Our customers in forging and machining load flanged tubes by hand and by crane, which is slow, heavy work beside hot machines.
We want a floor-mounted six-axis industrial arm with a double gripper to tend their machines and stack the parts.

1. Payload of 120 kg on the tool flange, gripper included, with its centre of mass up to 200 mm ahead of the flange and 100 mm off its axis.
2. Reach of 2,900 mm from the base's turning axis to the wrist centre.
3. At least 80°/s about the base and 50°/s at shoulder and elbow. The base must swing through at least 300°.
4. It returns to a taught point within ±0.5 mm.
5. Tool flange to ISO 9409-1-125-6-M10. It must turn at least 300° each way with the gripper in use.
6. The gripper holds two tubes, each 140 mm across its middle and 16 kg, and releases either one alone. It runs on 6 bar shop air and must not drop a part if air or electricity fails.
7. If the control fails at full speed and load, base, shoulder and elbow must still be stopped mechanically.
8. Sealing to IP54, against scale dust and splashed coolant.
9. No more than 1,500 kg with its foot and gripper, cabinet aside. The foot fits within 1.4 x 0.8 m, cables aside, and a forklift with tines 150 wide and 60 thick can move the robot.
10. The control cabinet stands apart. Its cables and the air line unplug at the foot.
11. We need 60 a year. The maker is a foundry and general machine shop. Its lathe takes 700 mm between centres, and this volume justifies no dies.

The designer's answer:

**What 120 kg does at full stretch**

The payload weighs 120 x 9.81 = 1,177 N. I split the reach into 450 mm from base axis to shoulder, 1,100 mm of lower arm, and 1,349 mm from elbow to wrist centre. With the lower arm 70° forward and the forearm stretched level, the load's centre is 1.03 + 1.35 + 0.46 = 2.84 m from the shoulder. That is 3,350 N m from the payload alone. With the arm's own weight I estimate 9,800 N m.

At the elbow the payload brings 1,177 x 1.81 = 2,130 N m. With forearm and wrist I estimate 3,700. At the wrist the lever is 471 mm, so pitch and roll each see 554 N m, plus about 60 for the head.

**Helping the shoulder**

A reducer of 3,900 N m rated and 9,800 N m peak suits base and elbow, but can't hold the shoulder's load all day. A counterweight that gives 6,800 N m on a half-metre lever would weigh 1,390 kg, nearly the whole mass allowance. I use a hydraulic cylinder with a gas accumulator instead. It pulls on a lug of the lower arm, 245 mm from the shoulder axis. Bore 63 and rod 28 leave 2,500 mm², so about 110 bar gives almost 28 kN and 6,800 N m at full forward lean.

**One joint, used three times**

Base, shoulder and elbow share one hollow cycloidal reducer, whose own bearings carry the link. The lower arm can therefore stand on one side only, with no second bearing. A motor on the axis would block the cable way, so each stands 135 mm off it and drives through a 20/115 spur pair. With the reducer's 32:1 the ratio is 184.

The base turns at 90°/s, or 15 rpm, which asks 2,760 rpm of a 3,000 rpm motor. The smallest of the three motors gives 28 x 184 = 5,150 N m before losses, so the reducer sets the limit. The spur pair stands ahead of the reducer, which divides its play: 0.24 mm at 115 mm radius, over 32, is 0.19 mm at 2.84 m.

**Keeping weight out of the wrist**

Three 9 kg motors at the wrist would load the shoulder with about 630 N m, twice what they do above the elbow. They go there, at the forearm's rear end, and drive three concentric shafts: tubes of 45 x 5 and 30 x 5, and a 15 mm bar. The forearm lies 340 mm off the elbow axis, because on the axis the wrist motors would run into the reducer's housing.

Roll, pitch and flange have 680, 780 and 410 N m rated. The flange needs 118 N m for a load 100 mm off its axis, plus an estimated 70 for its air seals.

**Air across a turning flange**

Hoses wound round the wrist would have to survive a full turn each way. Instead, a fixed aluminium ring surrounds the tool flange. Five X-rings part four air channels, and drilled ways lead to fittings on the flange's face. The price is the flange's 160 mm rim, which becomes the seal track.

Each gripper has one moving jaw and a 50 mm cylinder. At 6 bar it pushes with 1,178 N; levers of 56 and 78 mm make that 846 N at the tube. On pads sloped by 25°, with friction of 0.3, about 560 N resists sliding, against 157 N of weight. Double-solenoid valves keep their position without current, and a non-return valve traps the air.

**Iron where it is stiff, aluminium where it is carried**

At 60 a year, sand casting gives hollow, ribbed shapes without dies. Base, turret, lower arm and forearm are ductile iron. Elbow housing, wrist body and head are aluminium A356, to spare the shoulder. It lifts the lower arm and forearm too, but these are long and need iron's stiffness. Welded boxes would need many seams round the same bored seats. The castings have about 1° of draft and 3 mm of stock on most machined faces.

The forearm tube tapers from 184 to 164 mm. Payload and wrist bring 2,300 N m at its thick end, or 7 MPa, where ductile iron yields at about 250, so strength leaves ample room for stiffness.

Spur gears are hobbed from 16MnCr5 and case hardened. Shafts are 42CrMo4. The two inner ones are 769 and 837 mm long, too long for the lathe, so their shapes need only sawing, grinding, milling and hobbing. Plates are cut by laser, plasma or flame, or sawn from flat bar. Reducers, motors, bearings, shaft seals, mitre gears, valves and air cylinders are bought.

**Stopping a runaway**

Steel blocks on the shoulder and elbow rings carry crush tubes, which flatten once and are replaced. Rubber springs would throw the arm back. A steel post on the base stops the turret and bends in a crash. The wrist has software limits only.

**Cables through the joints**

An outside cable loop would catch on machines, so the harness runs through 96 mm tubes in the reducers. The gripper's four air hoses do hang outside, from the forearm to the head. They can catch too: their loop must be checked against your machines. At the base the harness stands free for 0.69 m; 175° each way is 254° a metre, against 280 that the chosen cables bear. Plugs and the air regulator sit on a panel at the foot.

**Standing, lifting and building**

Two 30 mm floor beams carry the base. Fork pockets, 190 x 90 inside, are welded across them.

Assembly runs upward: beams and base, turret, shoulder drive, lower arm, then the elbow with its own motor. The shafts enter the forearm from behind, and the wrist plugs onto their splines. The balancer is pinned in empty and then charged. Harness clamps are tightened with each joint at mid-range. For service there are grease inlets and outlets at every reducer, gauge-pin holes for mastering, and a hatch for the encoders' backup cell.

**Check against the brief**

1. Payload: for work in front of the robot I estimate at most 3,400 N m for the shoulder drive and 3,700 for the elbow's. Both are rated 3,900: met in torque at the shoulder, not shown at the elbow, whose 5% margin hangs on estimated weights. These must be summed from the parts before release, also for the wrist's roll, with 614 of 680 N m. Missed for steady work with the full load swung back over the shoulder: there its drive sees 4,400 against 3,900 rated, so that pose is only for passing through. Must any of your machines be served from there? That would take a larger reducer. The tilting load on the reducers' own bearings is still to be confirmed with their supplier.
2. Reach: missed. The links add up to 2,899 mm, but the shoulder's 70° limit leaves 2,832 mm horizontally. The flange face gets to 3,092. The shoulder must stand 520 instead of 450 mm out, for 2,902 mm, with the balancer's pivot moved along; that tilts the base reducer harder, and the turret's casting and cables have to be laid out anew.
3. Speed and swing: met by gearing, with 90, 60 and 60°/s and 350°. Cycle times under load are to be tested.
4. Repeatability: to be tested.
5. Flange: met on screws, dowel and 80 mm pilot bore, with 360° each way. Tools can't centre on the rim, and must leave room for four air fittings on the face. Will you mount tools that need the rim or the whole face? A free rim takes a longer flange with the air ring set back, and a free face takes air outlets elsewhere.
6. Gripper: two tubes, released one by one: met. Grip force at rest: met. In motion: not shown until the forces of swings and stops are added. How hot are the tubes? The pads' nitrile rubber bears about 100°C. Holding a part without air: missed. How long trapped air holds, with rotary seals in the line, is to be tested. Each jaw needs a spring that holds the tube after that, with well over 330 N at the piston (1,178 x 157 / 560), yet well under the 1,057 N with which air opens the jaw. There is room for it round the piston rod, 69 mm long with the jaw closed and 48 mm open; its wire, seats and guide have still to be worked out. The model below has neither this spring nor the changes to reach and shoulder stops that this section names, and all of them hold up its release.
7. Stops: to be tested at base and elbow, missed at the shoulder. The load's weight pushes on while a tube flattens. At the elbow a tube of 20 x 4 mm would take 600 J, against 480 from speed and 240 from weight. The one I use, 32 x 5.5 mm, gives way at about 60 kN over 21 mm and takes an estimated 1,200 J, against 480 and 420 (3,700 N m x 0.114 rad). A drive still pushing at 9,800 N m would add 1,100 J, so the cabinet must cut its torque first, even with the control failed. At the base, the turret's energy and the post's bending are still to be worked out. The shoulder's tube takes 1,400 J against 1,360 from speed and up to 440 from weight (4,400 N m x 0.1 rad). It must be thicker, on a stronger block, for 2,500 J: some 40% more than the load brings, as it also crushes farther. Such a tube takes the room of the block's screws, so the block has to be laid out anew. At the rear the balancer's round lug strikes the shoulder's tube, and needs a flat face to crush its whole length.
8. IP54: to be tested.
9. Mass about 1,300 kg: met by estimate. The foot measures 1,220 x 723 mm with its plugs: met. The tines fit: met, but they must be set 1,020 mm apart, which takes a wide fork carriage. Has yours one? If not, the pockets must move inward, and the beams' floor anchors outward.
10. Unplugging at the foot: met.
11. Sixty a year without dies, and nothing over 700 mm on the lathe: met.

The corner where the elbow housing's web meets its ring is the casting to watch. A web flush with the ring's back would be 67 mm thick there and see an estimated ±41 MPa in each base swing, against about ±60 for the metal. That factor of 1.5 is low for a casting that holds up the forearm, so the web stands 12 mm past the ring's back. At 79 mm the stress falls with the square of the thickness, to about ±30 MPa and a factor of 2, for 1.7 kg more.

design.py (build123d, millimetres) builds the pieces and their assembly, and ends with product, the parts list, where each made piece names the folder of its shop programs. Its other words: bodies: what moves as one, the first standing still; joins: how the copies of a body hold; joints: a tree, each at 0 in the pose drawn; loops: pins that close a linkage; couples: gears, screws, belts and cables; order: each copy with the way it comes from, and how far; show: about six seconds of the product at work; stands: false if it is held, hung or bolted down; mounted: what a wall, door or bench holds; along: threaded on before the wire is fixed; yearly: how many are made in a year; spec: the ratings, loads, sizes and flows of such a product; drives: what moves each axis; tools: tool points with their payload; harnesses: wires and cables with their ends, holds and runs, cut to length. Part 1 of 6:

FILE: design.py
"""Six-axis industrial arm, 120 kg payload, 2900 mm reach, with balancer, fork pockets and double gripper."""
import math
from collections import namedtuple
from functools import cache

from build123d import *


# ---------------------------------------------------------------- axes and pose
SHOULDER_OUT, SHOULDER_HIGH = 450, 650
ARM_LENGTH = 1100
FOREARM_OFFSET, FOREARM_LENGTH = 340, 1305
FLANGE_REACH = 260
POSE = {"A1": 0, "A2": -34, "A3": 57, "A4": 0, "A5": 5, "A6": 0}
LIMITS = {"A1": (-175, 175), "A2": (-50, 70), "A3": (-150, 80), "A4": (-180, 180), "A5": (-105, 105), "A6": (-360, 360)}
SPEEDS = {"A1": 90, "A2": 60, "A3": 60, "A4": 120, "A5": 96, "A6": 210}

# ---------------------------------------------------------------- shop sizes
DRAFT, STOCK, LEAD_IN, BLEND = 1.1, 3, 0.8, 8
PILOT_PLAY, PRESS = 0.06, 0.04
TIGHT, SNUG = 0.015, 0.005  # on the radius of the seat for a gear, and for a bearing
PITCH = {3: 0.5, 4: 0.7, 5: 0.8, 6: 1, 8: 1.25, 10: 1.5, 12: 1.75, 16: 2, 20: 2.5, 24: 3}
CLEAR = {3: 3.4, 4: 4.5, 5: 5.5, 6: 6.6, 8: 9, 10: 11, 12: 13.5, 16: 17.5, 20: 22}
HEADS = {3: (5.5, 2.5), 4: (7, 3), 5: (8.5, 4), 6: (10, 5), 8: (13, 6), 10: (16, 8), 12: (18, 10), 16: (24, 14), 20: (30, 17)}  # ISO 4762: head, key
DRILL_POINT, JIG_POINT, TOOLING_D = 140, 118, 8
BACKLASH, WRIST_BACKLASH, MITRE_BACKLASH = 0.06, 0.03, 0.02  # of the module, on each wheel
SPLINE_LEAD_IN, SPLINE_PLAY = 2, 0.01  # the play is that of shaft and hub each
DOWEL_PLAY, DOWEL_FLOAT = 0.03, 1  # a dowel's slot is F8 across, and leaves it this much room at each end
ZERO_PIN, WRIST_ZERO_PIN = 10, 6  # the two gauge pins by which the axes are mastered

# Holes start on their plane and run against its normal. kind: through, blind, flat, sink, tap, tap through, ream, ream through.
Holes = namedtuple("Holes", "plane points d depth kind pitch point", defaults=("through", None, DRILL_POINT))
# A round seat stands on its plane. cored: the hole that is there before. kind: fit, bored (a fit without its lead-in), lead-in, clear, or face if it has no wall.
Seat = namedtuple("Seat", "plane d depth cored kind", defaults=(0, "fit"))
# A flat is a face on its plane, inside its corners.
Flat = namedtuple("Flat", "plane corners depth")
# A slot stands on its plane, and fits a dowel with its two flanks only.
Slot = namedtuple("Slot", "plane corners depth")
# An involute spline, hobbed on the shaft and broached in the hub. relief: the neck into which the hob runs out.
Splines = namedtuple("Splines", "module teeth long relief")


def polar(r, angle, about=(0, 0)):
    return (about[0] + r * math.cos(math.radians(angle)), about[1] + r * math.sin(math.radians(angle)))


def bolt_circle(d, count, start=0, about=(0, 0)):
    return [polar(d / 2, start + 360 * k / count, about) for k in range(count)]


def grid(xs, ys):
    return [(x, y) for x in xs for y in ys]


def oblong(x0, x1, y0, y1, r=0):
    """Corners are (x, y), (x, y, radius) or (x, y, -chamfer)."""
    return [(x0, y0, r), (x1, y0, r), (x1, y1, r), (x0, y1, r)]


def disc(r, x=0, y=0):
    return oblong(x - r, x + r, y - r, y + r, r)


def both_sides(half):
    return half + [(c[0], -c[1], *c[2:]) for c in reversed(half) if c[1]]


def level(z, x=0, y=0):
    return Plane((x, y, z), (1, 0, 0), (0, 0, 1))


def under(z, x=0, y=0):
    return Plane((x, y, z), (1, 0, 0), (0, 0, -1))


def ahead(x):
    return Plane((x, 0, 0), (0, 1, 0), (1, 0, 0))


def behind(x):
    return Plane((x, 0, 0), (0, -1, 0), (-1, 0, 0))


def side_plane(y):
    """It faces away from the z axis, and its own y runs along that axis."""
    return Plane((0, y, 0), (1 if y < 0 else -1, 0, 0), (0, y, 0))


# Circlips, DIN 471 on shafts and DIN 472 in bores, the largest of the light series SB: diameter and width of the groove, thickness and breadth of the ring
CIRCLIPS = {15: (14.3, 1.1, 1, 2.2), 40: (37.5, 1.85, 1.75, 4.4), 45: (42.5, 1.85, 1.75, 4.7), 60: (57, 2.15, 2, 5.8),
            35: (37, 1.6, 1.5, 3.4), 68: (71, 2.65, 2.5, 6.1), 95: (97.8, 2.65, 2.5, 3.4)}


def groove(r, floor, z0, z1):
    """The corners of a groove in a turned profile that runs from z0 to z1."""
    return [(r, z0), (floor, z0), (floor, z1), (r, z1)]


def clip_groove(r, z, side, way=1):
    """The groove for a circlip, on that side of z, in a profile that runs that way."""
    d, wide, *_ = CIRCLIPS[round(2 * r)]
    return groove(r, d / 2, *sorted((z, z + side * wide))[::way])


def spline_end(s, end):
    """The corners of a shaft's splined end: relief, teeth and lead-in cone."""
    tip, root = s.module * (s.teeth / 2 + 1), s.module * (s.teeth / 2 - 1.5)
    return [(root, end - s.long - s.relief), (root, end - s.long), (tip, end - s.long), (tip, end, -SPLINE_LEAD_IN)]


def spline_bore(s):
    return s.module * (s.teeth - 2)


# ---------------------------------------------------------------- main joints A1 to A3: z from the reducer's mounting face
CASE_D, CASE_BODY_D, CASE_SPIGOT_D = 428, 384, 360
CASE_FLANGE, CASE_HIGH, CASE_SPIGOT = 30, 78, 20
CARRIER_D, CARRIER_FACE, CARRIER_BACK, CARRIER_PILOT = 330, 90, -18, 8
CARRIER_SEAL_AT = 86
SLEEVE_D, SLEEVE_BORE, SLEEVE_SPIGOT = 150, 110, 122
CASE_HOLES = bolt_circle(406, 16, 11.25)
HUB_PCD, HUB_GRIP = 284, 43
ELBOW_HUB_HOLES = [polar(HUB_PCD / 2, a) for a in range(0, 360, 20) if a % 120]
SHOULDER_HUB_HOLES = [polar(HUB_PCD / 2, a) for a in range(-40, 260, 20) if a % 120 != 60]
TURRET_HOLES = [polar(HUB_PCD / 2, s * a) for s in (1, -1) for a in range(40, 160, 20)][:-1]  # the rib stands over the twelfth
# The carrier's rim centres the link; its dowel only clocks it, in a radial slot.
HUB_DOWEL, HUB_DOWEL_D, HUB_DOWEL_LONG, HUB_DOWEL_DEEP = [polar(HUB_PCD / 2, 90)], 12, 30, 16
TUBE_D, TUBE_BORE, TUBE_LENGTH, TUBE_FLANGE, TUBE_FLANGE_D = 105, 96, 184, 16, 175
# A pilot with an O-ring centres the cable tube in the carrier's bore; it is ground in one set-up with the two hardened tracks of the lip seals.
CARRIER_BORE, TUBE_PILOT = SLEEVE_D + 0.4, 10
TUBE_PILOT_D = CARRIER_BORE - PILOT_PLAY / 2
TUBE_HOLES, TUBE_HEADS_DEEP = bolt_circle(161, 6), 5
RING_R, RING_DEEP, GEAR_ROOM_R, GEAR_ROOM_DEEP = 222, 95, 176, 70
MAIN_MODULE, CENTRE_TEETH, MAIN_PINION_TEETH, MAIN_RATIO = 2, 115, 20, 32
MAIN_GEAR_AT, MAIN_GEAR_WIDE = 20, 25
MOTOR_OFFSET = MAIN_MODULE * (CENTRE_TEETH + MAIN_PINION_TEETH) / 2
CENTRE_TIP, PINION_TIP = (MAIN_MODULE * (teeth + 2) / 2 for teeth in (CENTRE_TEETH, MAIN_PINION_TEETH))
GEAR_HOLES = bolt_circle(137, 8)
NECK_LENGTH, NECK_SPIGOT_D, NECK_FOOT = 155, 80, 14
NECK_HOLES = bolt_circle(134, 6, 30)
MAIN_MOTOR_AT = RING_DEEP + NECK_LENGTH
# Fresh grease goes in on the motor's side of each reducer, passes through it, and drives the old out at a plug on its far side.
# The plug beside the nipple only lets the air out at the first filling.
NIPPLE_AT, VENT_AT, GREASE_WAYS = (0, 100), (-70, 70), bolt_circle(224, 2, 150)
# Servomotors: flange, spigot, bolt circle and shaft are those of the usual 180 and 130 mm frames.
Motor = namedtuple("Motor", "square spigot circle screw flange shaft shaft_length stator brake cap cap_square")
LARGE_MOTOR = Motor(180, 114.3, 200, 12, 18, 35, 79, 225, 68, 44, 112)
ELBOW_MOTOR = LARGE_MOTOR._replace(stator=175)
WRIST_MOTOR = Motor(130, 110, 145, 8, 14, 22, 58, 140, 50, 32, 96)
MAIN_MOTOR_HOLES = bolt_circle(LARGE_MOTOR.circle, 4, 45)
MAIN_PINION_LENGTH, MAIN_PINION_WIDE, MAIN_KEYWAY_FROM = 220, 28, 170
MAIN_PINION_FLOOR = MAIN_MOTOR_AT - LARGE_MOTOR.shaft_length - MAIN_GEAR_AT
MAIN_KEYWAY = (10, 20.8)  # DIN 6885 on a 35 shaft
# A 6009 in the foot of the neck carries the pinion: of 3.3 kN on the teeth at peak torque, 1.5 kN reach the motor, at its flange.
PINION_BEARING_AT, PINION_JOURNAL, PINION_SEAT_R, PINION_SEAT_END = 77, 22.5 + SNUG, 37.5 + 2 * SNUG, 30  # the outer ring floats

# Turned profiles: (radius, z)
CENTRE_GEAR = [(SLEEVE_SPIGOT / 2, 0, -1), (CENTRE_TIP, 0), (CENTRE_TIP, MAIN_GEAR_WIDE), (SLEEVE_SPIGOT / 2, MAIN_GEAR_WIDE, -1)]
MAIN_PINION = [(5.5, 12), (9, 12), (9, 0), (PINION_TIP, 0), (PINION_TIP, MAIN_PINION_WIDE), (17, MAIN_PINION_WIDE), (17, 44), (PINION_TIP, 44),
               (PINION_TIP, 68), (PINION_JOURNAL, 70), *clip_groove(PINION_JOURNAL, PINION_BEARING_AT, -1), (PINION_JOURNAL, PINION_BEARING_AT + 16),
               (28, PINION_BEARING_AT + 16, -2), (28, MAIN_PINION_LENGTH, -1), (17.5, MAIN_PINION_LENGTH, -1),
               (17.5, MAIN_KEYWAY_FROM), (21.5, MAIN_KEYWAY_FROM), (21.5, 160), (17.5, 160), (17.5, MAIN_PINION_FLOOR), (5.5, MAIN_PINION_FLOOR)]
CABLE_TUBE = [(TUBE_BORE / 2, TUBE_FLANGE, 10), (TUBE_FLANGE_D / 2, TUBE_FLANGE, -1.5), (TUBE_FLANGE_D / 2, 0, -1), (TUBE_PILOT_D / 2, 0),
              *groove(TUBE_PILOT_D / 2, 73.2, -3.3, -6.7), (TUBE_PILOT_D / 2, -TUBE_PILOT, -1), (TUBE_D / 2, -TUBE_PILOT), (TUBE_D / 2, -TUBE_LENGTH, -1.5),
              (TUBE_BORE / 2, -TUBE_LENGTH, 2)]
MOTOR_NECK = [(33, -10), (40 - PILOT_PLAY / 2, -10, -1), (40 - PILOT_PLAY / 2, -7), (37.6, -7), (37.6, -3), (40 - PILOT_PLAY / 2, -3),
              (40 - PILOT_PLAY / 2, 0), (78, 0), (78, 15), (52, 19, 5),
              (52, 128, 5), (115, 136), (115, NECK_LENGTH, 3), (LARGE_MOTOR.spigot / 2, NECK_LENGTH, -0.5), (LARGE_MOTOR.spigot / 2, NECK_LENGTH - 5),
              (38.5, NECK_LENGTH - 5), (38.5, PINION_SEAT_END + 4), (PINION_SEAT_R, PINION_SEAT_END), (PINION_SEAT_R, 0), (33, 0)]

# ---------------------------------------------------------------- base
# The anchor screws are of class 8.8, tightened to 400 N m (110 kN). They go 27 deep into the beams, whose threads yield at 195 kN and outlast the screw.
BEAM_LENGTH, BEAM_WIDE, BEAM_THICK, BEAM_Y = 1220, 110, 30, 210
FLOOR_BEAM = oblong(-BEAM_LENGTH / 2, BEAM_LENGTH / 2, -BEAM_WIDE / 2, BEAM_WIDE / 2, 10)
POCKET_WIDE, POCKET_HIGH, POCKET_WALL, POCKET_LENGTH, POCKET_X, POCKET_CORNER = 200, 100, 5, 600, 510, 10
BASE_HIGH, BASE_R, BASE_WALL, BASE_ROOF = 180, 282, 15, 30
ANCHORS = grid((-240, 240), (-180, 180)) + grid((-180, 180), (-240, 240))
FOOT, FOOT_HIGH = oblong(225, 336, -80, 80, 16), 25
PANEL_Y, PANEL_THICK = -288, 5
PANEL = [(-112, 8, 4), (112, 8, 4), (112, 70, 4), (168, 70, 4), (168, 162, 4), (-112, 162, 4)]
PANEL_WINDOW = oblong(-92, 92, 22, 148, 8)
PANEL_HOLES = grid((-102, 102), (20, 85, 150)) + [(0, 15), (0, 155)]
SOCKETS, SMALL_SOCKET, REGULATOR = [(-62, 90), (0, 90), (62, 66)], (62, 137), (140, 112)
SOCKET_HOLES, SOCKET_CUTOUT = grid((-16, 16), (-51.5, 51.5)), (35, 86)  # heavy-duty bulkhead housing, size 16B
SMALL_SOCKET_HOLES, SMALL_CUTOUT = [(-15, 0), (15, 0)], (21, 21)  # heavy-duty bulkhead housing, size 3A
REGULATOR_HOLES = [(-12, -28), (12, -28)]
FLOOR_R, FLOOR_THICK, FLOOR_AT = 262, 6, 7  # the floor lies in a rebate and shuts the wiring room
FLOOR_PLATE, FLOOR_HOLES, LIP_R, LIP_HIGH = disc(FLOOR_R - 0.5), bolt_circle(504, 8, 22.5), 242, 26
ANCHOR_SEAT_D = 39
HATCH_Y, HATCH_AT, HATCH_THICK, HATCH_PAD_HIGH = 288, 44, 5, 84  # the cell's hatch, on the side away from the plugs
HATCH, HATCH_WINDOW, HATCH_HOLES = oblong(-62, 62, -38, 38, 4), oblong(-43, 43, -30, 30, 6), grid((-53, 53), (-28, 28))
BOARD_SIZE, BOARD_THICK, BOARD_LIFT = (70, 50), 1.6, 16
BOARD_HOLES = grid((-30, 30), (-20, 20))
CELL_AT, HOLDER_HOLES = (-26, 7), [(2.75, 6), (49.25, -6)]  # Keystone 2460 holder for an AA cell
EARTH_AT, LEAD_CLIP_AT, LEAD_BORE = (-85, -90), (165, -10), (-12, 6.4)
SUMP_DEEP, SUMP_SEAL = 21, (TUBE_FLANGE_D, 200, 15)  # a floor with a lip seal keeps the grease in the A1 reducer
DRAIN_R, DRAIN_Y, DRAIN_AT = 165, 236, 149  # old grease leaves the sump through a rib under its floor
ZERO_R, ZERO_BLOCK, ZERO_BLOCK_TOP = 258, oblong(-23, 23, -273, -234, 6), 201
# The A1 stop is a post on the base. It holds the drive's peak, 41 kN, at 290 MPa, and bends in a crash; it is then replaced.
POST_X, POST_Y, POST_AT, POST_THICK = 240, 27, 148, 50
POST = [(-78, -26, 6), (78, -26, 6), (78, 28, 6), (22, 28, 10), (10, 118, 40), (10, 158, 3), (-10, 158, 3), (-10, 118, 40), (-22, 28, 10), (-78, 28, 6)]
POST_SCREWS, POST_DOWELS = [(-28, 0), (28, 0)], [(-60, 0), (60, 0)]

# ---------------------------------------------------------------- cable clamps
Clamp = namedtuple("Clamp", "bore high wide holes")
CLAMP_LONG, CLAMP_HIGH, CLAMP_HOLES = 30, 56, [(0, -31), (0, 31)]
CONDUIT_CLAMP, TWIST_CLAMP = Clamp(48, CLAMP_HIGH, 78, CLAMP_HOLES), Clamp(63.5, 74, 94, [(0, -39), (0, 39)])
# At A1 the harness stands upright between two clamps: one on a stand in the base, whose screws face the panel's window, and one on the turret's mast.
BASE_CLAMP_AT, MAST_CLAMP_AT = 100, (-28, 850)
STAND_HALF, STAND_TOP, STAND_END, STAND_HOLES = 50, BASE_CLAMP_AT + 16, 95, [(-30, 78), (30, 78)]
# A rubber ring, squeezed by a ninth, shuts the mouth of the A1 cable tube round the conduit; all three turn with the turret.
MOUTH_SEAL, MOUTH_SEAL_THICK, CONDUIT_AT = disc(TUBE_BORE / 2 + 2), 12, (-7, -6)
ARM_CLAMPS, ARM_CLAMP_Y, ARM_PAD_HIGH = (330, 750), -50, 20
SPOT_FACE_D, SPOT_FACE_DEEP, EARTH_PAD_D = 13, 2, 26  # the clamps' screws and the earth lug bear on cut faces
ELBOW_CLAMP = (265, -215)
BRACKET_THICK, BRACKET_BEND, BRACKET_SHELF, BRACKET_FOOT = 6, 6, 650, 570
BRACKET_HOLES, SHELF_CLAMP = [(-95, 595), (-165, 595)], (-190, 205)

# ---------------------------------------------------------------- turret: heights from the floor, outlines as (x, z)
A1_FACE = BEAM_THICK + BASE_HIGH
PINION_ROOM_D, PINION_ROOM_TOP = 50, 36
DRUM_BOTTOM, DECK = A1_FACE + CARRIER_FACE - CARRIER_PILOT, 374
TAIL, TAIL_R, TAIL_END = (370, 613), 45, 208
TUB_HALF, TUB_WALL, TUB_TOP, TUB_NOSE, TUB_NOSE_HALF = 172, 17, 496, -212, 44
TUB_SIDE = [(-216, 348), (336, 348, 8), (336, 437, 60), (412, 600), (340, 622), (272, TUB_TOP, 50), (-216, TUB_TOP)]
TUB_PLAN = both_sides([(430, TUB_HALF), (-85, TUB_HALF, 40), (TUB_NOSE, TUB_NOSE_HALF)])
UPRIGHT = [(-SHOULDER_OUT, SHOULDER_HIGH), (-322, 828), (-62, 642, 20), (-62, 350), (-212, 350), (-212, 295), (-228, 295), (-470, 395)]
UPRIGHT_NEAR, UPRIGHT_FAR = 36, 14
# The tub's nose braces the upright against the balancer's pull and the swing of A1, and is blended into both its faces.
NOSE_ROOT, NOSE_BLEND_NEAR, NOSE_BLEND_FAR = oblong(TUB_NOSE, TUB_NOSE + TUB_WALL, DECK + 4, TUB_TOP - 1), 7, 25
SHOULDER_FACE, SHOULDER_MOTOR_WAY = 40, -90
STRIKER_RECESS, STRIKER_TOP = oblong(-304, -229, -42, 18, 10), 340  # leaves the web that meets the post half a degree beyond A1's range
# Each axis is mastered at its angle by a gauge pin between two reamed holes, one on each side of the joint. On A2 a blade pin goes from
# the arm's slotted finger into the rear stop; on A6 a bridge gauge goes from the head's pad to the flange's dowel.
ZERO_ANGLES = {"A1": -45, "A2": 0, "A3": 75, "A4": 0, "A5": 0, "A6": 0}
SHOULDER_APRON = [polar(200, 196), polar(286, 196, ), *[(*polar(292, a), 280) for a in (212, 238, 264, 290)], polar(286, 303), polar(200, 303)]

# ---------------------------------------------------------------- stops: x along the arm at its limit
# A buffer is a steel tube, screwed into a rebate of the horn; an overrun flattens it, and it is then replaced. On A2 it gives way at 70 kN
# and takes 1400 J, on A3 at 60 kN and 1200 J; the loaded arm and its rotors bring 1360 and 480 J at full speed, and its weight 440 and 420 J.
# A hardened dowel stands in that line of force, and four screws hold the block down with 480 kN: together they bear 100 kN.
# The block takes its first dowel in a reamed hole, and its second in a slot that points at the first.
Buffer = namedtuple("Buffer", "d wall long")
SHOULDER_BUFFER, ELBOW_BUFFER = Buffer(30, 5, 80), Buffer(32, 5.5, 60)
BUFFER_FRONT, BUFFER_AT, BUFFER_GRIP, REBATE_FROM = 149, 106, 2, 120  # the arm meets a buffer a degree and a half beyond its range
STOP_THICK, STOP_FACE = 125, 161
STOP_MIDDLE, SHOULDER_STOP_MIDDLE, SHOULDER_HORN, ELBOW_HORN = 64, 57, 245, 214
NOTCH_WIDE, NOTCH_DEEP, NOTCH_RADII, STOP_ZERO_R = 26, 45, (234, 268), 236
STOP_DOWEL, STOP_DOWEL_LONG, STOP_DOWEL_DEEP, POST_DOWEL_DEEP = 16, 60, 35, 25
# screws: (radius, angle); dowels and zero: (x, y); horns: (tip, angle, side)
Stop = namedtuple("Stop", "outline screws dowels zero buffer horns")


def reflected(corners, angle):
    return [(*polar(math.hypot(*c[:2]), 2 * angle - math.degrees(math.atan2(c[1], c[0]))), *c[2:]) for c in reversed(corners)]


FRONT_STOP = Stop([(150, STOP_FACE), (SHOULDER_HORN, STOP_FACE), (SHOULDER_HORN, 206, 4), (202, 206, 10), (*polar(290, 56), 220), (*polar(282, 70), 4),
                   (*polar(220, 70), 4), (*polar(224, 58), 200)],
                  grid(NOTCH_RADII, (SHOULDER_STOP_MIDDLE - 7, SHOULDER_STOP_MIDDLE + 7)), [(190, 178), polar(262, SHOULDER_STOP_MIDDLE)], [],
                  SHOULDER_BUFFER, [(SHOULDER_HORN, 0, 1)])
REAR_STOP = Stop(reflected(FRONT_STOP.outline, 0), [(r, -angle) for r, angle in FRONT_STOP.screws], [(x, -y) for x, y in FRONT_STOP.dowels],
                 [polar(STOP_ZERO_R, -SHOULDER_STOP_MIDDLE)], SHOULDER_BUFFER, [(SHOULDER_HORN, 0, -1)])
HALF_STOP, HORN_DOWEL = [(*polar(222, 55.5), 200), (150, STOP_FACE), (ELBOW_HORN, STOP_FACE), (ELBOW_HORN, 202, 4), (*polar(288, 52), 260)], [(178, 179)]
ELBOW_STOP = Stop(HALF_STOP + reflected(HALF_STOP, STOP_MIDDLE), grid(NOTCH_RADII, (STOP_MIDDLE - 9, STOP_MIDDLE + 9)),
                  HORN_DOWEL + reflected(HORN_DOWEL, STOP_MIDDLE), [polar(STOP_ZERO_R, STOP_MIDDLE)], ELBOW_BUFFER,
                  [(ELBOW_HORN, 0, 1), (ELBOW_HORN, 2 * STOP_MIDDLE, -1)])
FRONT_STOP_WAY, REAR_STOP_WAY, ELBOW_STOP_WAY = 161, -28, -119

# ---------------------------------------------------------------- lower arm: x to the elbow, z away from the robot's middle plane
HUB_R, HUB_INNER_R, HUB_OPENING_R, RIB_WIDE, RIB_TIP = 190, 162, 96, 30, 100
LOW_BACK, LOW_FACE = SHOULDER_FACE + CARRIER_FACE - CARRIER_PILOT, 290
ELBOW_FACE = 165
HIGH_BACK, HIGH_FACE = ELBOW_FACE + CARRIER_FACE - CARRIER_PILOT, 440
BEAM_HALF, ARM_WALL = 148, 15
ARM_INNER = ((200, LOW_BACK + 4), (880, HIGH_BACK + 6))
ARM_SIDE = [(100, LOW_BACK + 4), (*ARM_INNER[0], 100), (*ARM_INNER[1], 100), (1000, HIGH_BACK + 6), (1000, HIGH_FACE), (862, HIGH_FACE), (857, 432),
            (200, 284), (195, LOW_FACE), (100, LOW_FACE)]
ARM_ROOM = [(196, 140, 10), (904, 272, 10), (904, 419, 10), (196, 260, 10)]
SLOTS, SLOT_Y, SLOT_LONG, SLOT_WIDE = (314, 527, 740), 44, 156, 84
EYE_AT, LUG_R, BALANCER_Y, CLEVIS_GAP = (13, -245), 62, 235, 60
LUG = [(-34, -130), (EYE_AT[0] - LUG_R, -200, 20), (EYE_AT[0] - LUG_R, EYE_AT[1] - LUG_R, LUG_R), (EYE_AT[0] + LUG_R, EYE_AT[1] - LUG_R, LUG_R),
       (EYE_AT[0] + LUG_R, -208, 30), (165, -140), (100, -100)]
LUG_BACK, LUG_PAD_D, CLEVIS_PLAY = 172, 64, 0.3  # a pad inside each lug is faced in the set-up that bores them
PIN_HOLES = bolt_circle(96, 6, 15)
ZERO_SLOT_Y = -polar(STOP_ZERO_R, REAR_STOP_WAY - SHOULDER_STOP_MIDDLE)[0]
A3_ZERO_AT = (800, SLOT_Y)  # reached through the upper slot

# ---------------------------------------------------------------- balancer: z from the rear pivot toward the arm
BORE_D, ROD_D, BARREL_D, CAP_D = 63, 28, 76, 88
BALANCER_BAR, BALANCER_PEAK_BAR = 70, 135  # with the arm upright, and swung fast to +70 degrees; held there it has 110 bar and gives 6800 N m
PRECHARGE_BAR = 52  # leaves 0.5 l of spare oil with the arm upright
EYE_R, EYE_WIDE, EYE_FLAT = 53, 44, 50
EYE_BORE, PIN_D = 54.98, 35.015  # N6 and m5 for the needle bearings
# Each eye is screwed onto its stud with locking compound and 350 N m, so that it stays tight on the shoulder under the full pull.
STUD_D, STUD_PITCH, STUD_LONG, STUD_RELIEF = 20, 1.5, 22, 4  # the thread of a 28 rod to ISO 6020-2
STUD_NECK_D, STUD_FILLET = 17, 1.5
EYE_STUD = [(STUD_NECK_D / 2, 0, STUD_FILLET), (STUD_NECK_D / 2, STUD_RELIEF, STUD_FILLET), (STUD_D / 2, STUD_RELIEF), (STUD_D / 2, STUD_LONG, -1),
            (0, STUD_LONG)]
ROD_FLATS_ACROSS, ROD_FLATS_LONG, ROD_FLATS_BACK = 22, 16, 4  # by which the rod is held while its eye is tightened
CAP_HOLES_AT = 57  # breather and spanner holes
BARREL_FROM, BARREL_TO, HEAD_END, HEAD_FLAT, PORT_AT = 62, 362, 412, 40, 371
# The cap stands up to one turn off the barrel's end, so that the accumulator can be set upright, and a ring locks it there.
BARREL_START, CAP_END, LOCK_RING_END = BARREL_FROM + 2, 82, 92
BARREL = [(BORE_D / 2, BARREL_START, -1.5), (BARREL_D / 2, BARREL_START, -1.5), (BARREL_D / 2, 350, -1.5), (36 - PILOT_PLAY / 2, 350),
          (36 - PILOT_PLAY / 2, 354), (34.4, 354), (34.4, 356.65),
          (36 - PILOT_PLAY / 2, 356.65), (36 - PILOT_PLAY / 2, BARREL_TO, -1), (BORE_D / 2, BARREL_TO, -1.5)]
BARREL_CAP = [*[(r, EYE_FLAT - z, *edge) for r, z, *edge in reversed(EYE_STUD)], (CAP_D / 2, EYE_FLAT, -3), (CAP_D / 2, CAP_END, -0.5), (BARREL_D / 2, CAP_END),
              (BARREL_D / 2, 67), (38.5, 67), (38.5, BARREL_FROM), (0, BARREL_FROM)]
LOCK_RING = [(BARREL_D / 2, CAP_END), (CAP_D / 2, CAP_END, -0.5), (CAP_D / 2, LOCK_RING_END, -2), (BARREL_D / 2, LOCK_RING_END)]
# Rod and piston run in guide bands and touch no metal; U-cups (ISO 5597) seal them, and a wiper (ISO 6195) cleans the rod.
# Their grooves: (radius of the floor, from, to)
GLAND_R, PISTON_R = ROD_D / 2 + 0.2, BORE_D / 2 - 0.25
ROD_BAND, ROD_CUP, WIPER = (15.55, 384, 393.7), (18, 400, 406.3), (18, 416, 421)
PISTON_BANDS, PISTON_CUP = [(29.95, 4, 9.6), (29.95, 32.4, 38)], (26.5, 17, 25)
BARREL_HEAD = [(BARREL_D / 2, 326), (CAP_D / 2, 326, -2), (CAP_D / 2, HEAD_END, -2), (30, HEAD_END), (30, 424, -1), (GLAND_R, 424, -1),
               *[c for seat in (WIPER, ROD_CUP, ROD_BAND) for c in reversed(groove(GLAND_R, *seat))],
               (GLAND_R, 380, -1), (22, 380), (22, BARREL_TO), (36, BARREL_TO), (36, 351, -1), (38.5, 351), (38.5, 345), (BARREL_D / 2, 345)]
PISTON_LONG, ROD_LENGTH, ROD_PLAY = 42, 419, 0.08
PISTON = [(0, 0), (PISTON_R, 0, -1), *[c for seat in (PISTON_BANDS[0], PISTON_CUP, PISTON_BANDS[1]) for c in groove(PISTON_R, *seat)],
          (PISTON_R, PISTON_LONG, -1), (0, PISTON_LONG)]
PISTON_ROD = [(0, -26), (10, -26, -2), (10, -5), (8.2, -5), (8.2, 0), ((ROD_D - ROD_PLAY) / 2, 0, -1), ((ROD_D - ROD_PLAY) / 2, ROD_LENGTH, -0.5),
              *[(r, ROD_LENGTH + z, *edge) for r, z, *edge in EYE_STUD]]
BALANCER_EYE = [(EYE_BORE / 2, -EYE_WIDE / 2, -1), (EYE_R, -EYE_WIDE / 2, -2), (EYE_R, EYE_WIDE / 2, -2), (25, EYE_WIDE / 2, -0.5), (25, 18),
                (EYE_BORE / 2, 18)]
LUG_BORE = 45
FRONT_PIN = [(0, 14), (61, 14, -2), (61, 0), ((LUG_BORE - PILOT_PLAY) / 2, 0), ((LUG_BORE - PILOT_PLAY) / 2, -31, -0.5), (PIN_D / 2, -31),
             (PIN_D / 2, -82, -1.5), (15 - PILOT_PLAY / 2, -82), (15 - PILOT_PLAY / 2, -116, -1), (0, -116)]
# Two rings hold the front bearing's inner ring between the pin's shoulder and the far lug, and guide the eye with 0.3 of play a side.
THRUST_FACE = 26
THRUST_RING = [(17.6, 18), (20.5, 18), (20.5, 22.3), (35, 22.3, -0.5), (35, THRUST_FACE, -0.5), (17.6, THRUST_FACE, -0.5)]
# An M16 screw through the turret's tail draws the rear pin's collar onto its face with 100 kN: that alone holds 1100 N m, and the eye brings 910.
REAR_PIN_DEEP, TIE_SEAT, TIE_WASHER = 75, 137, (17, 45, 0, 6)
REAR_PIN = [(0, -REAR_PIN_DEEP), (20 + PRESS / 2, -REAR_PIN_DEEP, -1), (20 + PRESS / 2, 0), (32, 0), (32, 4.7), (27, 4.7), (27, 8.6), (20, 8.6), (20, 9), (PIN_D / 2, 9),
            (PIN_D / 2, 45, -0.5), (0, 45)]
PIN_CAP = [(0, 0), (20, 0), (20, 4.3), (48, 4.3, -1), (48, 28), (56, 28), (56, 38, -2), (0, 38)]
CAP_HOLES, CAP_RIM_HOLES = bolt_circle(20, 4, 45), bolt_circle(82, 4, 10)
MANIFOLD_HALF, MANIFOLD_FROM, MANIFOLD_TO, MANIFOLD_HIGH = 18, 356, 408, 117
MANIFOLD_HOLES = [(-10, 389), (10, 389)]
ACCUMULATOR_UP, GAUGE_UP = 128, 79

# ---------------------------------------------------------------- elbow housing: x along the forearm, y down, z toward the lower arm
GEARBOX_BACK, GEARBOX_FRONT, GEARBOX_FACE, GEARBOX_FLOOR, GEARBOX_HALF = 215, 315, 335, 233, 140
GEARBOX_TOP, GEARBOX_BOTTOM, GEARBOX_BORE = -474, 62, 250
ELBOW_WEB = [(60, -190), (150, -226, 30), (GEARBOX_BACK - 4, -232, 30), (GEARBOX_BACK - 4, -290), (300, -290), (300, GEARBOX_BOTTOM - 5), (120, 180)]
# The swing of A1 bends the web sideways: it reaches 12 past the ring's back, and is blended into the gear case and the stop's apron.
WEB_BACK, WEB_BLEND, APRON_BLEND = ELBOW_FACE - RING_DEEP + STOCK - 12, 16, 12
ELBOW_APRON = [polar(200, -80), polar(288, -80), (*polar(294, -67), 270), (*polar(294, -43), 270), (*polar(288, -30), 6), polar(200, -30)]
WRIST_MODULE, WRIST_GEAR_WIDE, WRIST_CENTRES = 2, 16, 92
WRIST_PINION_TEETH = {"A4": 26, "A5": 26, "A6": 36}
WRIST_GEAR_TEETH = {axis: 2 * WRIST_CENTRES // WRIST_MODULE - teeth for axis, teeth in WRIST_PINION_TEETH.items()}
WRIST_MOTOR_WAYS = {"A4": 60, "A5": -40, "A6": -140}
GEAR_PLANES = {"A6": 237, "A5": 257, "A4": 277}
PINION_FROM, PINION_TO = 221, 293
# Most of A6's ratio lies behind its mitre gears: at peak torque they carry 24 N m, which is 220 MPa at the roots of their teeth.
WRIST_RATIOS = {"A4": 47, "A5": 57, "A6": 69}
PINION_KEYWAY, SHAFT_KEYWAY = (6, 13.8), (5, 9.8)  # DIN 6885 on 22 and 15 shafts
GEAR_KEYWAYS = {"A4": (6, 23.7), "A5": (6, 16.2), "A6": SHAFT_KEYWAY}  # the press fits carry the torque, and the keys back them up
# The gears nest: A4 runs in a 6012 in the forearm's flange, A5 in a 6008 in the A4 gear, and A6 in a double-row 3202 in the A5 gear.
GEAR_BEARINGS_AT = {"A4": 331, "A5": 283, "A6": 262}
WRIST_GEARS = {"A4": [(34 - SNUG, 0, -0.5), (68, 0), (68, 16), (42, 16, 1), (42, 42, -1), (34, 42, 1), (34, 54), (30 + SNUG, 54),
                      *clip_groove(30 + SNUG, 72, 1), (30 + SNUG, 78, -1), (22, 78, -0.5), (22, 36), (31, 36), (31, 21), (34 - SNUG, 21),
                      *clip_groove(34 - SNUG, 6, -1, -1)],
               "A5": [(17.5 - SNUG, 0, -0.5), (68, 0), (68, 16), (23, 16, 1), (23, 26), (20 + SNUG, 26), *clip_groove(20 + SNUG, 41, 1),
                      (20 + SNUG, 52, -1), (14.5, 52, -0.5), (14.5, 20.9), (17.5 - SNUG, 20.9), *clip_groove(17.5 - SNUG, 5, -1, -1)],
               "A6": [(7.5 - TIGHT, 5, -0.3), (15, 5), (15, 0), (58, 0), (58, 16), (12, 16, 1), (12, 25, -1), (7.5 - TIGHT, 25, -0.5)]}
PLIERS_HOLES = bolt_circle(66, 4, 45)  # through the A5 gear to the circlip behind it
PINION_WASHER = [(3.3, 0), (16, 0), (16, 5, -0.5), (3.3, 5)]
# The wrist plugs onto the three splined ends, which engage one after the other: A4, A5, A6. The flanks bear 20 MPa at most.
Shaft = namedtuple("Shaft", "d wall start end key seat splines")
SHAFTS = {"A4": Shaft(45, 5, 313, 991, 334, 42, Splines(1, 43, 32, 10)), "A5": Shaft(30, 5, 282, 1051, 296, 27, Splines(1, 28, 20, 10)),
          "A6": Shaft(15, 0, 238, 1075, 250, 0, Splines(0.5, 28, 16, 6))}
# Each is one piece. Those of A5 and A6 are longer than the lathe: the gears' seats and their lead-ins are shallow enough to grind.
SEAT_LEAD_IN = {"A4": 1, "A5": 0, "A6": 0.45}  # the A5 gear's bore has its own
SEAT_STEP, MUFF_LONG, MUFF_R = 0.5, 36, 10.5
SPINDLE_SPLINES = SHAFTS["A6"].splines._replace(long=12)
MUFF = [(spline_bore(SPINDLE_SPLINES) / 2, -MUFF_LONG, -1.5), (MUFF_R, -MUFF_LONG, -0.5), (MUFF_R, 0, -1.5), (spline_bore(SPINDLE_SPLINES) / 2, 0)]

# ---------------------------------------------------------------- forearm: z from the elbow axis
TUBE_FROM, TUBE_TO, A4_FACE = 400, 930, 1032
FOREARM_HOLES, FOREARM_FLANGE_THICK, FOREARM_SPIGOT_D = bolt_circle(276, 12, 15), 22, GEARBOX_BORE - 0.1
FOREARM_SPIGOT_AT, A4_PILOT_DEEP, A4_SEAL, A4_SEAL_AT, A4_PORTS_AT = 324, 31, (60, 80, 8), 965, 980
FOREARM_R, COLLAR_R, REDUCER_PAD_R, FLANGE_BACK, FLANGE_SEAT_D = 148, 137, 126, GEARBOX_FACE + FOREARM_FLANGE_THICK, 234
# The casting, with its stock, and its core
FOREARM_FORM = [(0, 310), (128, 310), (128, 330, 3), (FOREARM_R, 332), (FOREARM_R, 359), (118, 361), (115, 365, 2), (108, 366), (92, 384, 30),
                (92, TUBE_FROM), (82, TUBE_TO), (82, 952, 30), (94, 968), (104, 969, 3), (104, 989, 3), (COLLAR_R, 991, 4),
                (COLLAR_R, A4_FACE - 1.5, 2), (REDUCER_PAD_R, A4_FACE - 1), (REDUCER_PAD_R, 1045), (0, 1045)]
FOREARM_CORE = [(0, 230), (40, 240), (40, 356, 2), (76, 356, 12), (76, TUBE_FROM), (70, TUBE_TO), (70, 957, 8), (30, 957, 2), (30, 976, 2), (66, 976, 3),
                (66, 1004, 3), (105, 1004, 3), (105, 1090), (0, 1100)]
GAUGE_PAD, GAUGE_PAD_WIDE = oblong(78, 98, 900, 972, 3), 20
RAIL_FROM, RAIL_TO, RAIL_SEAT, RAIL_HIGH, RAIL_WIDE, RAIL_HOLES = 470, 712, 84, 20, 40, (492, 644)
VALVE_PLATE, VALVE_PLATE_THICK, VALVE_AT = oblong(-45, 45, 476, 660, 5), 6, 568
HOSE_CLIP_SEAT, HOSE_CLIP_AT, HOSE_CLIP_HIGH, SUPPLY_BORE, GRIPPER_BORE = 86, 585, 22, (15, 17), (-12, 10.5)  # place and size of its bores
VALVE_HOLES, VALVE_PORTS = grid((-36, 36), (-20, 20)), grid((-15, 15), (-10, 10))

# ---------------------------------------------------------------- wrist: from the wrist centre, x forward, z toward the oval cover
WRIST_CASE_D, WRIST_SPIGOT_D, WRIST_CARRIER_D, WRIST_CASE_FLANGE = 250, 216, 200, 12
WRIST_CASE_HOLES = bolt_circle(234, 16, 11.25)
WRIST_BACK, WRIST_PILOT, WRIST_FLANGE_R, WRIST_FLANGE_FRONT, WRIST_NECK_R = -243, 4, 109, -200, 79
WRIST_HOLES = bolt_circle(184, 12)
TONGUE, TONGUE_HALF = both_sides([(53, 53, 53), (-48, 53, 80), (-122, 71, 60), (-172, 71, 6)]), 60
DISC_R, DISC_FACE = 108, -85
A5_HOLES = bolt_circle(160, 8, 22.5)
CARTRIDGE_AT, CARTRIDGE_D, CARTRIDGE_HOLES = -220, 82, bolt_circle(102, 4, 45)
# Each mitre gear's thrust goes through a shim, chosen to set the mesh, into a shoulder.
SHIM, SPINDLE_BEARINGS_AT, NOSE_AT, TAIL_AT = 1, (-230, -72), -48, -210
BEVEL_SLEEVE = [(34 - SNUG, -230, -0.5), (58, -230, -1), (58, CARTRIDGE_AT), (41 - PILOT_PLAY / 2, CARTRIDGE_AT), (41 - PILOT_PLAY / 2, -170),
                (39, -164), (39, -57, -1), (34 - SNUG, -57, -0.5), (34 - SNUG, -72), (31, -72), (31, -215), (34 - SNUG, -215)]
SOCKET_R, SOCKET_END = spline_bore(SHAFTS["A5"].splines) / 2, -253
# The large mitre gear slides onto the spindle's nose, keyed and bonded, so that it doesn't close the seat inside: the needle bearing's
# own two fits take 0.015 of its 0.020 to 0.045 of play.
NOSE_R = 19 - PILOT_PLAY / 4
BEVEL_SPINDLE = [(SOCKET_R, -275, -2.5), (23, -275, -1), (23, -230), (20 + SNUG, -230), (20 + SNUG, -56.3), (NOSE_R, -56.3),
                 (NOSE_R, -30, -0.5), (14 - SNUG, -30, -0.3), (14 - SNUG, NOSE_AT), (10.5, NOSE_AT), (10.5, TAIL_AT + 5), (12 - SNUG, TAIL_AT + 5),
                 (12 - SNUG, TAIL_AT, -0.3), (SOCKET_R, TAIL_AT), *groove(SOCKET_R, 16, SOCKET_END + 7, SOCKET_END)]
SPINDLE_R, SPINDLE_END = 7.506, TAIL_AT - SPINDLE_SPLINES.long - SPINDLE_SPLINES.relief
A6_SPINDLE = [(0, SPINDLE_END), *[(r, -z, *edge) for r, z, *edge in reversed(spline_end(SPINDLE_SPLINES, -SPINDLE_END))], (7.5 + SNUG, TAIL_AT),
              (7.5 + SNUG, TAIL_AT + 5), (9, TAIL_AT + 5), (9, NOSE_AT), (SPINDLE_R, NOSE_AT), (SPINDLE_R, -15, -0.5), (0, -15)]
Mitre = namedtuple("Mitre", "module teeth face bore hub front back keyway")
LARGE_MITRE, SMALL_MITRE = Mitre(2.5, 30, 13, 38, 52, 30, 56, (6, 20.9)), Mitre(3, 15, 10, 15, 26, 16, 29, SHAFT_KEYWAY)
CROSS_TEETH, CROSS_GEAR_AT, CROSS_END, CROSS_BEARINGS_AT = (54, 42), 129.5, 144.5, (42, 119)  # the shaft ends short, so that its screw clamps the gear
CROSS_CENTRES = WRIST_MODULE * sum(CROSS_TEETH) / 2
# Both cross shafts run in sleeves that are pressed in and screwed down; the first is also the trunnion of the head's cheek.
CROSS_BORE, TRUNNION_SEAT, SLEEVE_SEAT, SLEEVE_FLANGE, CHEEK_BEARING_AT = 50, 58, 83, 8, 68

SLEEVE_INSIDE = [(24, 128, -1), (16 - SNUG, 128, -0.5), (16 - SNUG, 119), (13.5, 119), (13.5, 51), (16 - SNUG, 51), (16 - SNUG, 42, -0.5)]
SLEEVE_R = CROSS_BORE / 2 + 2 * SNUG  # a light fit, since it closes the bearing's seat inside
CROSS_SLEEVE = [(SLEEVE_R, 42, -1), (SLEEVE_R, TRUNNION_SEAT), (35 + SNUG, TRUNNION_SEAT), (35 + SNUG, SLEEVE_SEAT, -0.5), (24, SLEEVE_SEAT),
                *SLEEVE_INSIDE]
HEAD_SLEEVE = [(SLEEVE_R, 42, -1), (SLEEVE_R, SLEEVE_SEAT), (39, SLEEVE_SEAT, -0.5), (39, SLEEVE_SEAT + SLEEVE_FLANGE, -0.5),
               (24, SLEEVE_SEAT + SLEEVE_FLANGE), *SLEEVE_INSIDE]
TRUNNION_HOLES, HEAD_SLEEVE_HOLES = bolt_circle(60, 6), bolt_circle(64, 4, 45)
CROSS_SHAFT = [(0, 15), (7.5 + PRESS / 2, 15, -0.5), (7.5 + PRESS / 2, 29 + SHIM), (9.5, 29 + SHIM), (9.5, 42), (7.5 + SNUG, 42),
               (7.5 + SNUG, CROSS_END, -0.5), (0, CROSS_END)]
CROSS_SPACER = [(7.75, 51), (10, 51), (10, 119), (7.75, 119)]
CROSS_KEYS, WHEEL_KEY_LONG = (22.5, 137.5), 14
CHEEK_R, CHEEK_IN, CHEEK_OUT = 125, -88, -140
OVAL_R, OVAL_LONG, OVAL_IN, OVAL_OUT, OVAL_FLOOR, COVER_THICK = 70, 82, 63, 159, 85, 6
OVAL = oblong(-OVAL_R, OVAL_LONG + OVAL_R, -OVAL_R, OVAL_R, OVAL_R)
OVAL_HOLES = [polar(64, a) for a in (90, 150, 210, 270)] + [polar(64, a, (OVAL_LONG, 0)) for a in (-90, -30, 30, 90)]
OVAL_PLUG = (OVAL_LONG / 2, 0)
HEAD_NOSE = both_sides([(60, 16, 30), (139, 88, 20), (176, 88)])  # it clears the tongue at both ends of A5's range, though both stay as cast
A6_FACE, A6_CASE_D, A6_SPIGOT_D, A6_CARRIER_D, A6_FLANGE = 200, 196, 160, 140, 14
A6_HOLES = bolt_circle(180, 20, 9)
ROUND_COVER = [(0, 6), (102, 6), (102, 0, -0.5), (CHEEK_R, 0, -0.5), (CHEEK_R, 10, -1), (106, 10), (98, 18, 4), (0, 18)]
TOOL_PILOT, TOOL_RIM, TOOL_PILOT_DEEP = 80, 160, 8  # ISO 9409-1-125-6-M10: 80 H7 and 160 h8
TRACK_D, TRACK_BACK = TOOL_RIM - PILOT_PLAY, -34  # the whole rim is the track of the air seals, ground and hard chromed
TOOL_FLANGE = [(0, -28), (A6_CARRIER_D / 2, -28), (A6_CARRIER_D / 2, TRACK_BACK, -0.5), (TRACK_D / 2, TRACK_BACK, -1.5), (TRACK_D / 2, 0, -1),
               (TOOL_PILOT / 2, 0, -1), (TOOL_PILOT / 2, -TOOL_PILOT_DEEP), (0, -TOOL_PILOT_DEEP)]
TOOL_HOLES, TOOL_DOWEL, FLANGE_HOLES = bolt_circle(125, 6, 30), [polar(62.5, 0)], bolt_circle(104, 6, 15)
# The ways for grease through the wrist's reducers: (radius, angle). The inlets of A5 and A6 lie in the mitre gears' rooms; as the head sweeps past them,
# they have flush plugs, and take a nipple only for the change.
A4_WAY, A5_WAY, A6_WAY = (76, 15), (32, 0), (34, 180)
SEAM_AT, SEAM_WIDE, SEAM_DEEP = -212, 2, 2
A4_ZERO_R, A5_ZERO_AT, A5_LUG, A6_PAD_Y, A6_PAD_HOLES = 131, (-88, 24), (128, 146), 103, [(-142, 0), (-162, 0)]

# ---------------------------------------------------------------- rotary air union on A6: z from the flange's face, x toward the ring's lug
# The air ring stands on the nose of the A6 reducer's case, and the tool flange turns in it. Five greased X-rings part four channels in its bore,
# and from each a drilled way in the flange leads to a fitting on its face, so that no hose crosses A6.
AIR_RING_D, AIR_NECK_D, AIR_RING_BORE = 170, 166, TOOL_RIM + 0.3  # the drum behind the gripper
AIR_RING_BACK, AIR_NECK_END, AIR_RING_FRONT = A6_FACE + A6_FLANGE - FLANGE_REACH, -35, -1
AIR_SEAL_CORD, AIR_GROOVE_D, AIR_GROOVE_WIDE, AIR_CHANNEL_WIDE, AIR_PITCH = 2.62, 164.6, 3, 1.6, 6.6  # X-ring AS568-165
AIR_SEALS_AT = [(AIR_RING_FRONT + TRACK_BACK) / 2 - AIR_PITCH * k for k in range(-2, 3)]
AIR_CHANNELS_AT = [z - AIR_PITCH / 2 for z in AIR_SEALS_AT[:-1]]
AIR_GROOVES = sorted([(z, AIR_GROOVE_WIDE) for z in AIR_SEALS_AT] + [(z, AIR_CHANNEL_WIDE) for z in AIR_CHANNELS_AT], reverse=True)
AIR_RING_BLANK = [(99, AIR_RING_BACK), (99, AIR_RING_FRONT), (AIR_RING_BORE / 2, AIR_RING_FRONT, -0.5),
                  *[c for z, wide in AIR_GROOVES for c in groove(AIR_RING_BORE / 2, AIR_GROOVE_D / 2, z + wide / 2, z - wide / 2)],
                  (AIR_RING_BORE / 2, AIR_NECK_END), (A6_SPIGOT_D / 2, AIR_NECK_END - 1), (A6_SPIGOT_D / 2, AIR_RING_BACK, -LEAD_IN)]
# The lug carries the ports. Two of the case's screws are longer and hold its feet down, and it bridges the two between them.
AIR_LUG_FACE, AIR_LUG_FLAT, AIR_LUG_SIDE, AIR_LUG_HALF, AIR_LUG_WAY, AIR_SCREW_SEAT = 95, 24, 85, 49, -90, -11
AIR_RING_SCREWS = [A6_HOLES[13], A6_HOLES[16]]
AIR_LUG_BRIDGE = oblong(AIR_NECK_D / 2, AIR_LUG_FACE + 8, -AIR_LUG_FLAT, AIR_LUG_FLAT, 7)
AIR_INLETS, AIR_OUTLET_R, AIR_OUTLET_WAYS = list(zip((-18, -6, 6, 18), AIR_CHANNELS_AT)), 74, (-50, -60, -130, -120)
AIR_OUTLETS = [polar(AIR_OUTLET_R, angle) for angle in AIR_OUTLET_WAYS]
AIR_THREAD, AIR_CROSS_D, AIR_WAY_D, AIR_FITTING_D, AIR_FITTING_HIGH = 5, 2, 3, 8, 16
GRIPPER_CLIP_AT, GRIPPER_CLIP_WAY = (62, -48), -40  # on the round cover

# ---------------------------------------------------------------- gripper: x out from the bracket's slope, y toward the moving jaw
BRACKET_HALF, BRACKET_SEAT, BRACKET_WALL = 75, (65, 59), 14
CENTRING_RING = [(32, -7), (TOOL_PILOT / 2 - TIGHT, -7, -1), (TOOL_PILOT / 2 - TIGHT, 5, -1), (32, 5)]
GRIPPER_BRACKET, BRACKET_WINDOW = both_sides([(118, 6), (12, 112), (0, 112)]), [(BRACKET_WALL, -90, 11), (104, 0, 11), (BRACKET_WALL, 90, 11)]
PLATE, FRAME_HALF, FRAME_WIDE, FRAME_HIGH = 12, 55, 70, 100
GRIPPER_HOLES = grid((-30, 30), (-42, 42))
PIVOT, JAW_TAIL, JAW_OPEN = (106, 111), 56, 22
PIN_SEAT = 9.98  # press fit for a 10 m6 dowel pin
WORK_AT, WORK_D = (184, 30), 140
PAD, PAD_THICK, PAD_SLOPE, PAD_AT = oblong(-17, 17, -6, 6, 2), 6, 25, 27
PAD_HOLES, PAD_SCREWS_SUNK = [(-8, 0), (8, 0)], 1
ON_KNEE = [Rot(0, 0, s * PAD_SLOPE) * Pos(s * PAD_AT, 0, PLATE / 2) * Rot(-90, 0, 0) for s in (1, -1)]
FIXED_KNEE, FINGER_KNEE, JAW_FACE = (184, -53.5), (78, 2.5), 48
GRIPPER_SIDE = [(0, -70), (100, -70), (100, -80), (112, -80), (112, -50, 6), (138, -50, 10), (184, -71, 10), (234, -48, 3),
                polar(JAW_FACE, PAD_SLOPE, FIXED_KNEE), FIXED_KNEE,
                (*polar(JAW_FACE, 180 - PAD_SLOPE, FIXED_KNEE), 10), (112, -26, 6), (112, 90, 6), (120, 100, 6), (120, 125, 13), (92, 125, 13),
                (92, 70, 6), (0, 70)]
SIDE_WINDOW = oblong(22, 86, -54, 52, 6)
SIDE_HOLES = [(6, -58), (6, 58), (35, -64), (75, -64), (106, -10), (106, 50)]
FINGER = [(-67, -11, 10), (-14, -13), (*polar(JAW_FACE, 180 + PAD_SLOPE, FINGER_KNEE), 10), FINGER_KNEE, polar(JAW_FACE, -PAD_SLOPE, FINGER_KNEE),
          (128, -3, 3), (78, 20, 10), (36, 6, 20), (0, 15, 20), (-67, 11, 10)]
CYLINDER_AT, CYLINDER_LONG, CYLINDER_HOLES = 53, 70, grid((-23.25, 23.25), (-23.25, 23.25))  # ISO 21287, 50 bore, 25 stroke
YOKE, YOKE_HALF = oblong(-15, 15, -30, 12, 3), 10

# ---------------------------------------------------------------- frames
FLIP, ALONG = Rot(180, 0, 0), Rot(0, 90, 0)
BASE = Pos(0, 0, BEAM_THICK)
PANEL_FRAME = BASE * Pos(0, PANEL_Y, 0) * Rot(90, 0, 0)
SHOULDER = Pos(-SHOULDER_OUT, 0, SHOULDER_HIGH) * Rot(90, 0, 0)
ARM = SHOULDER * Rot(0, 0, 90 + POSE["A2"])
ELBOW = ARM * Pos(ARM_LENGTH, 0, 0) * Rot(0, 0, 90 + POSE["A3"])
IN_FOREARM = Pos(0, -FOREARM_OFFSET, 0) * ALONG
FOREARM = ELBOW * IN_FOREARM
WRIST = ELBOW * Pos(FOREARM_LENGTH, -FOREARM_OFFSET, 0)
HEAD = WRIST * Rot(0, 0, POSE["A5"])
TOOL = HEAD * Pos(FLANGE_REACH, 0, 0)
ON_BRACKET = [Rot(turn, 0, 0) * Pos(*BRACKET_SEAT, 0) * Rot(0, 0, 45) * FLIP for turn in (0, 180)]
GRIPPERS = [TOOL * place for place in ON_BRACKET]
# Each main drive has z toward its motor and x toward the pinion.
A1_DRIVE = Pos(0, 0, A1_FACE + CARRIER_FACE + CARRIER_BACK)
A1_PINION = Plane(A1_DRIVE * Pos(MOTOR_OFFSET, 0, 0))
A2_DRIVE = SHOULDER * Pos(0, 0, SHOULDER_FACE) * Rot(0, 0, SHOULDER_MOTOR_WAY) * FLIP
IN_ELBOW = Pos(0, 0, ELBOW_FACE) * Rot(0, 0, 180) * FLIP
DRIVES = [A1_DRIVE, A2_DRIVE, ELBOW * IN_ELBOW]
CASES = [Pos(0, 0, A1_FACE), SHOULDER * Pos(0, 0, SHOULDER_FACE), ELBOW * Pos(0, 0, ELBOW_FACE)]
CARRIERS = [CASES[0], ARM * Pos(0, 0, SHOULDER_FACE), ARM * Pos(ARM_LENGTH, 0, ELBOW_FACE)]
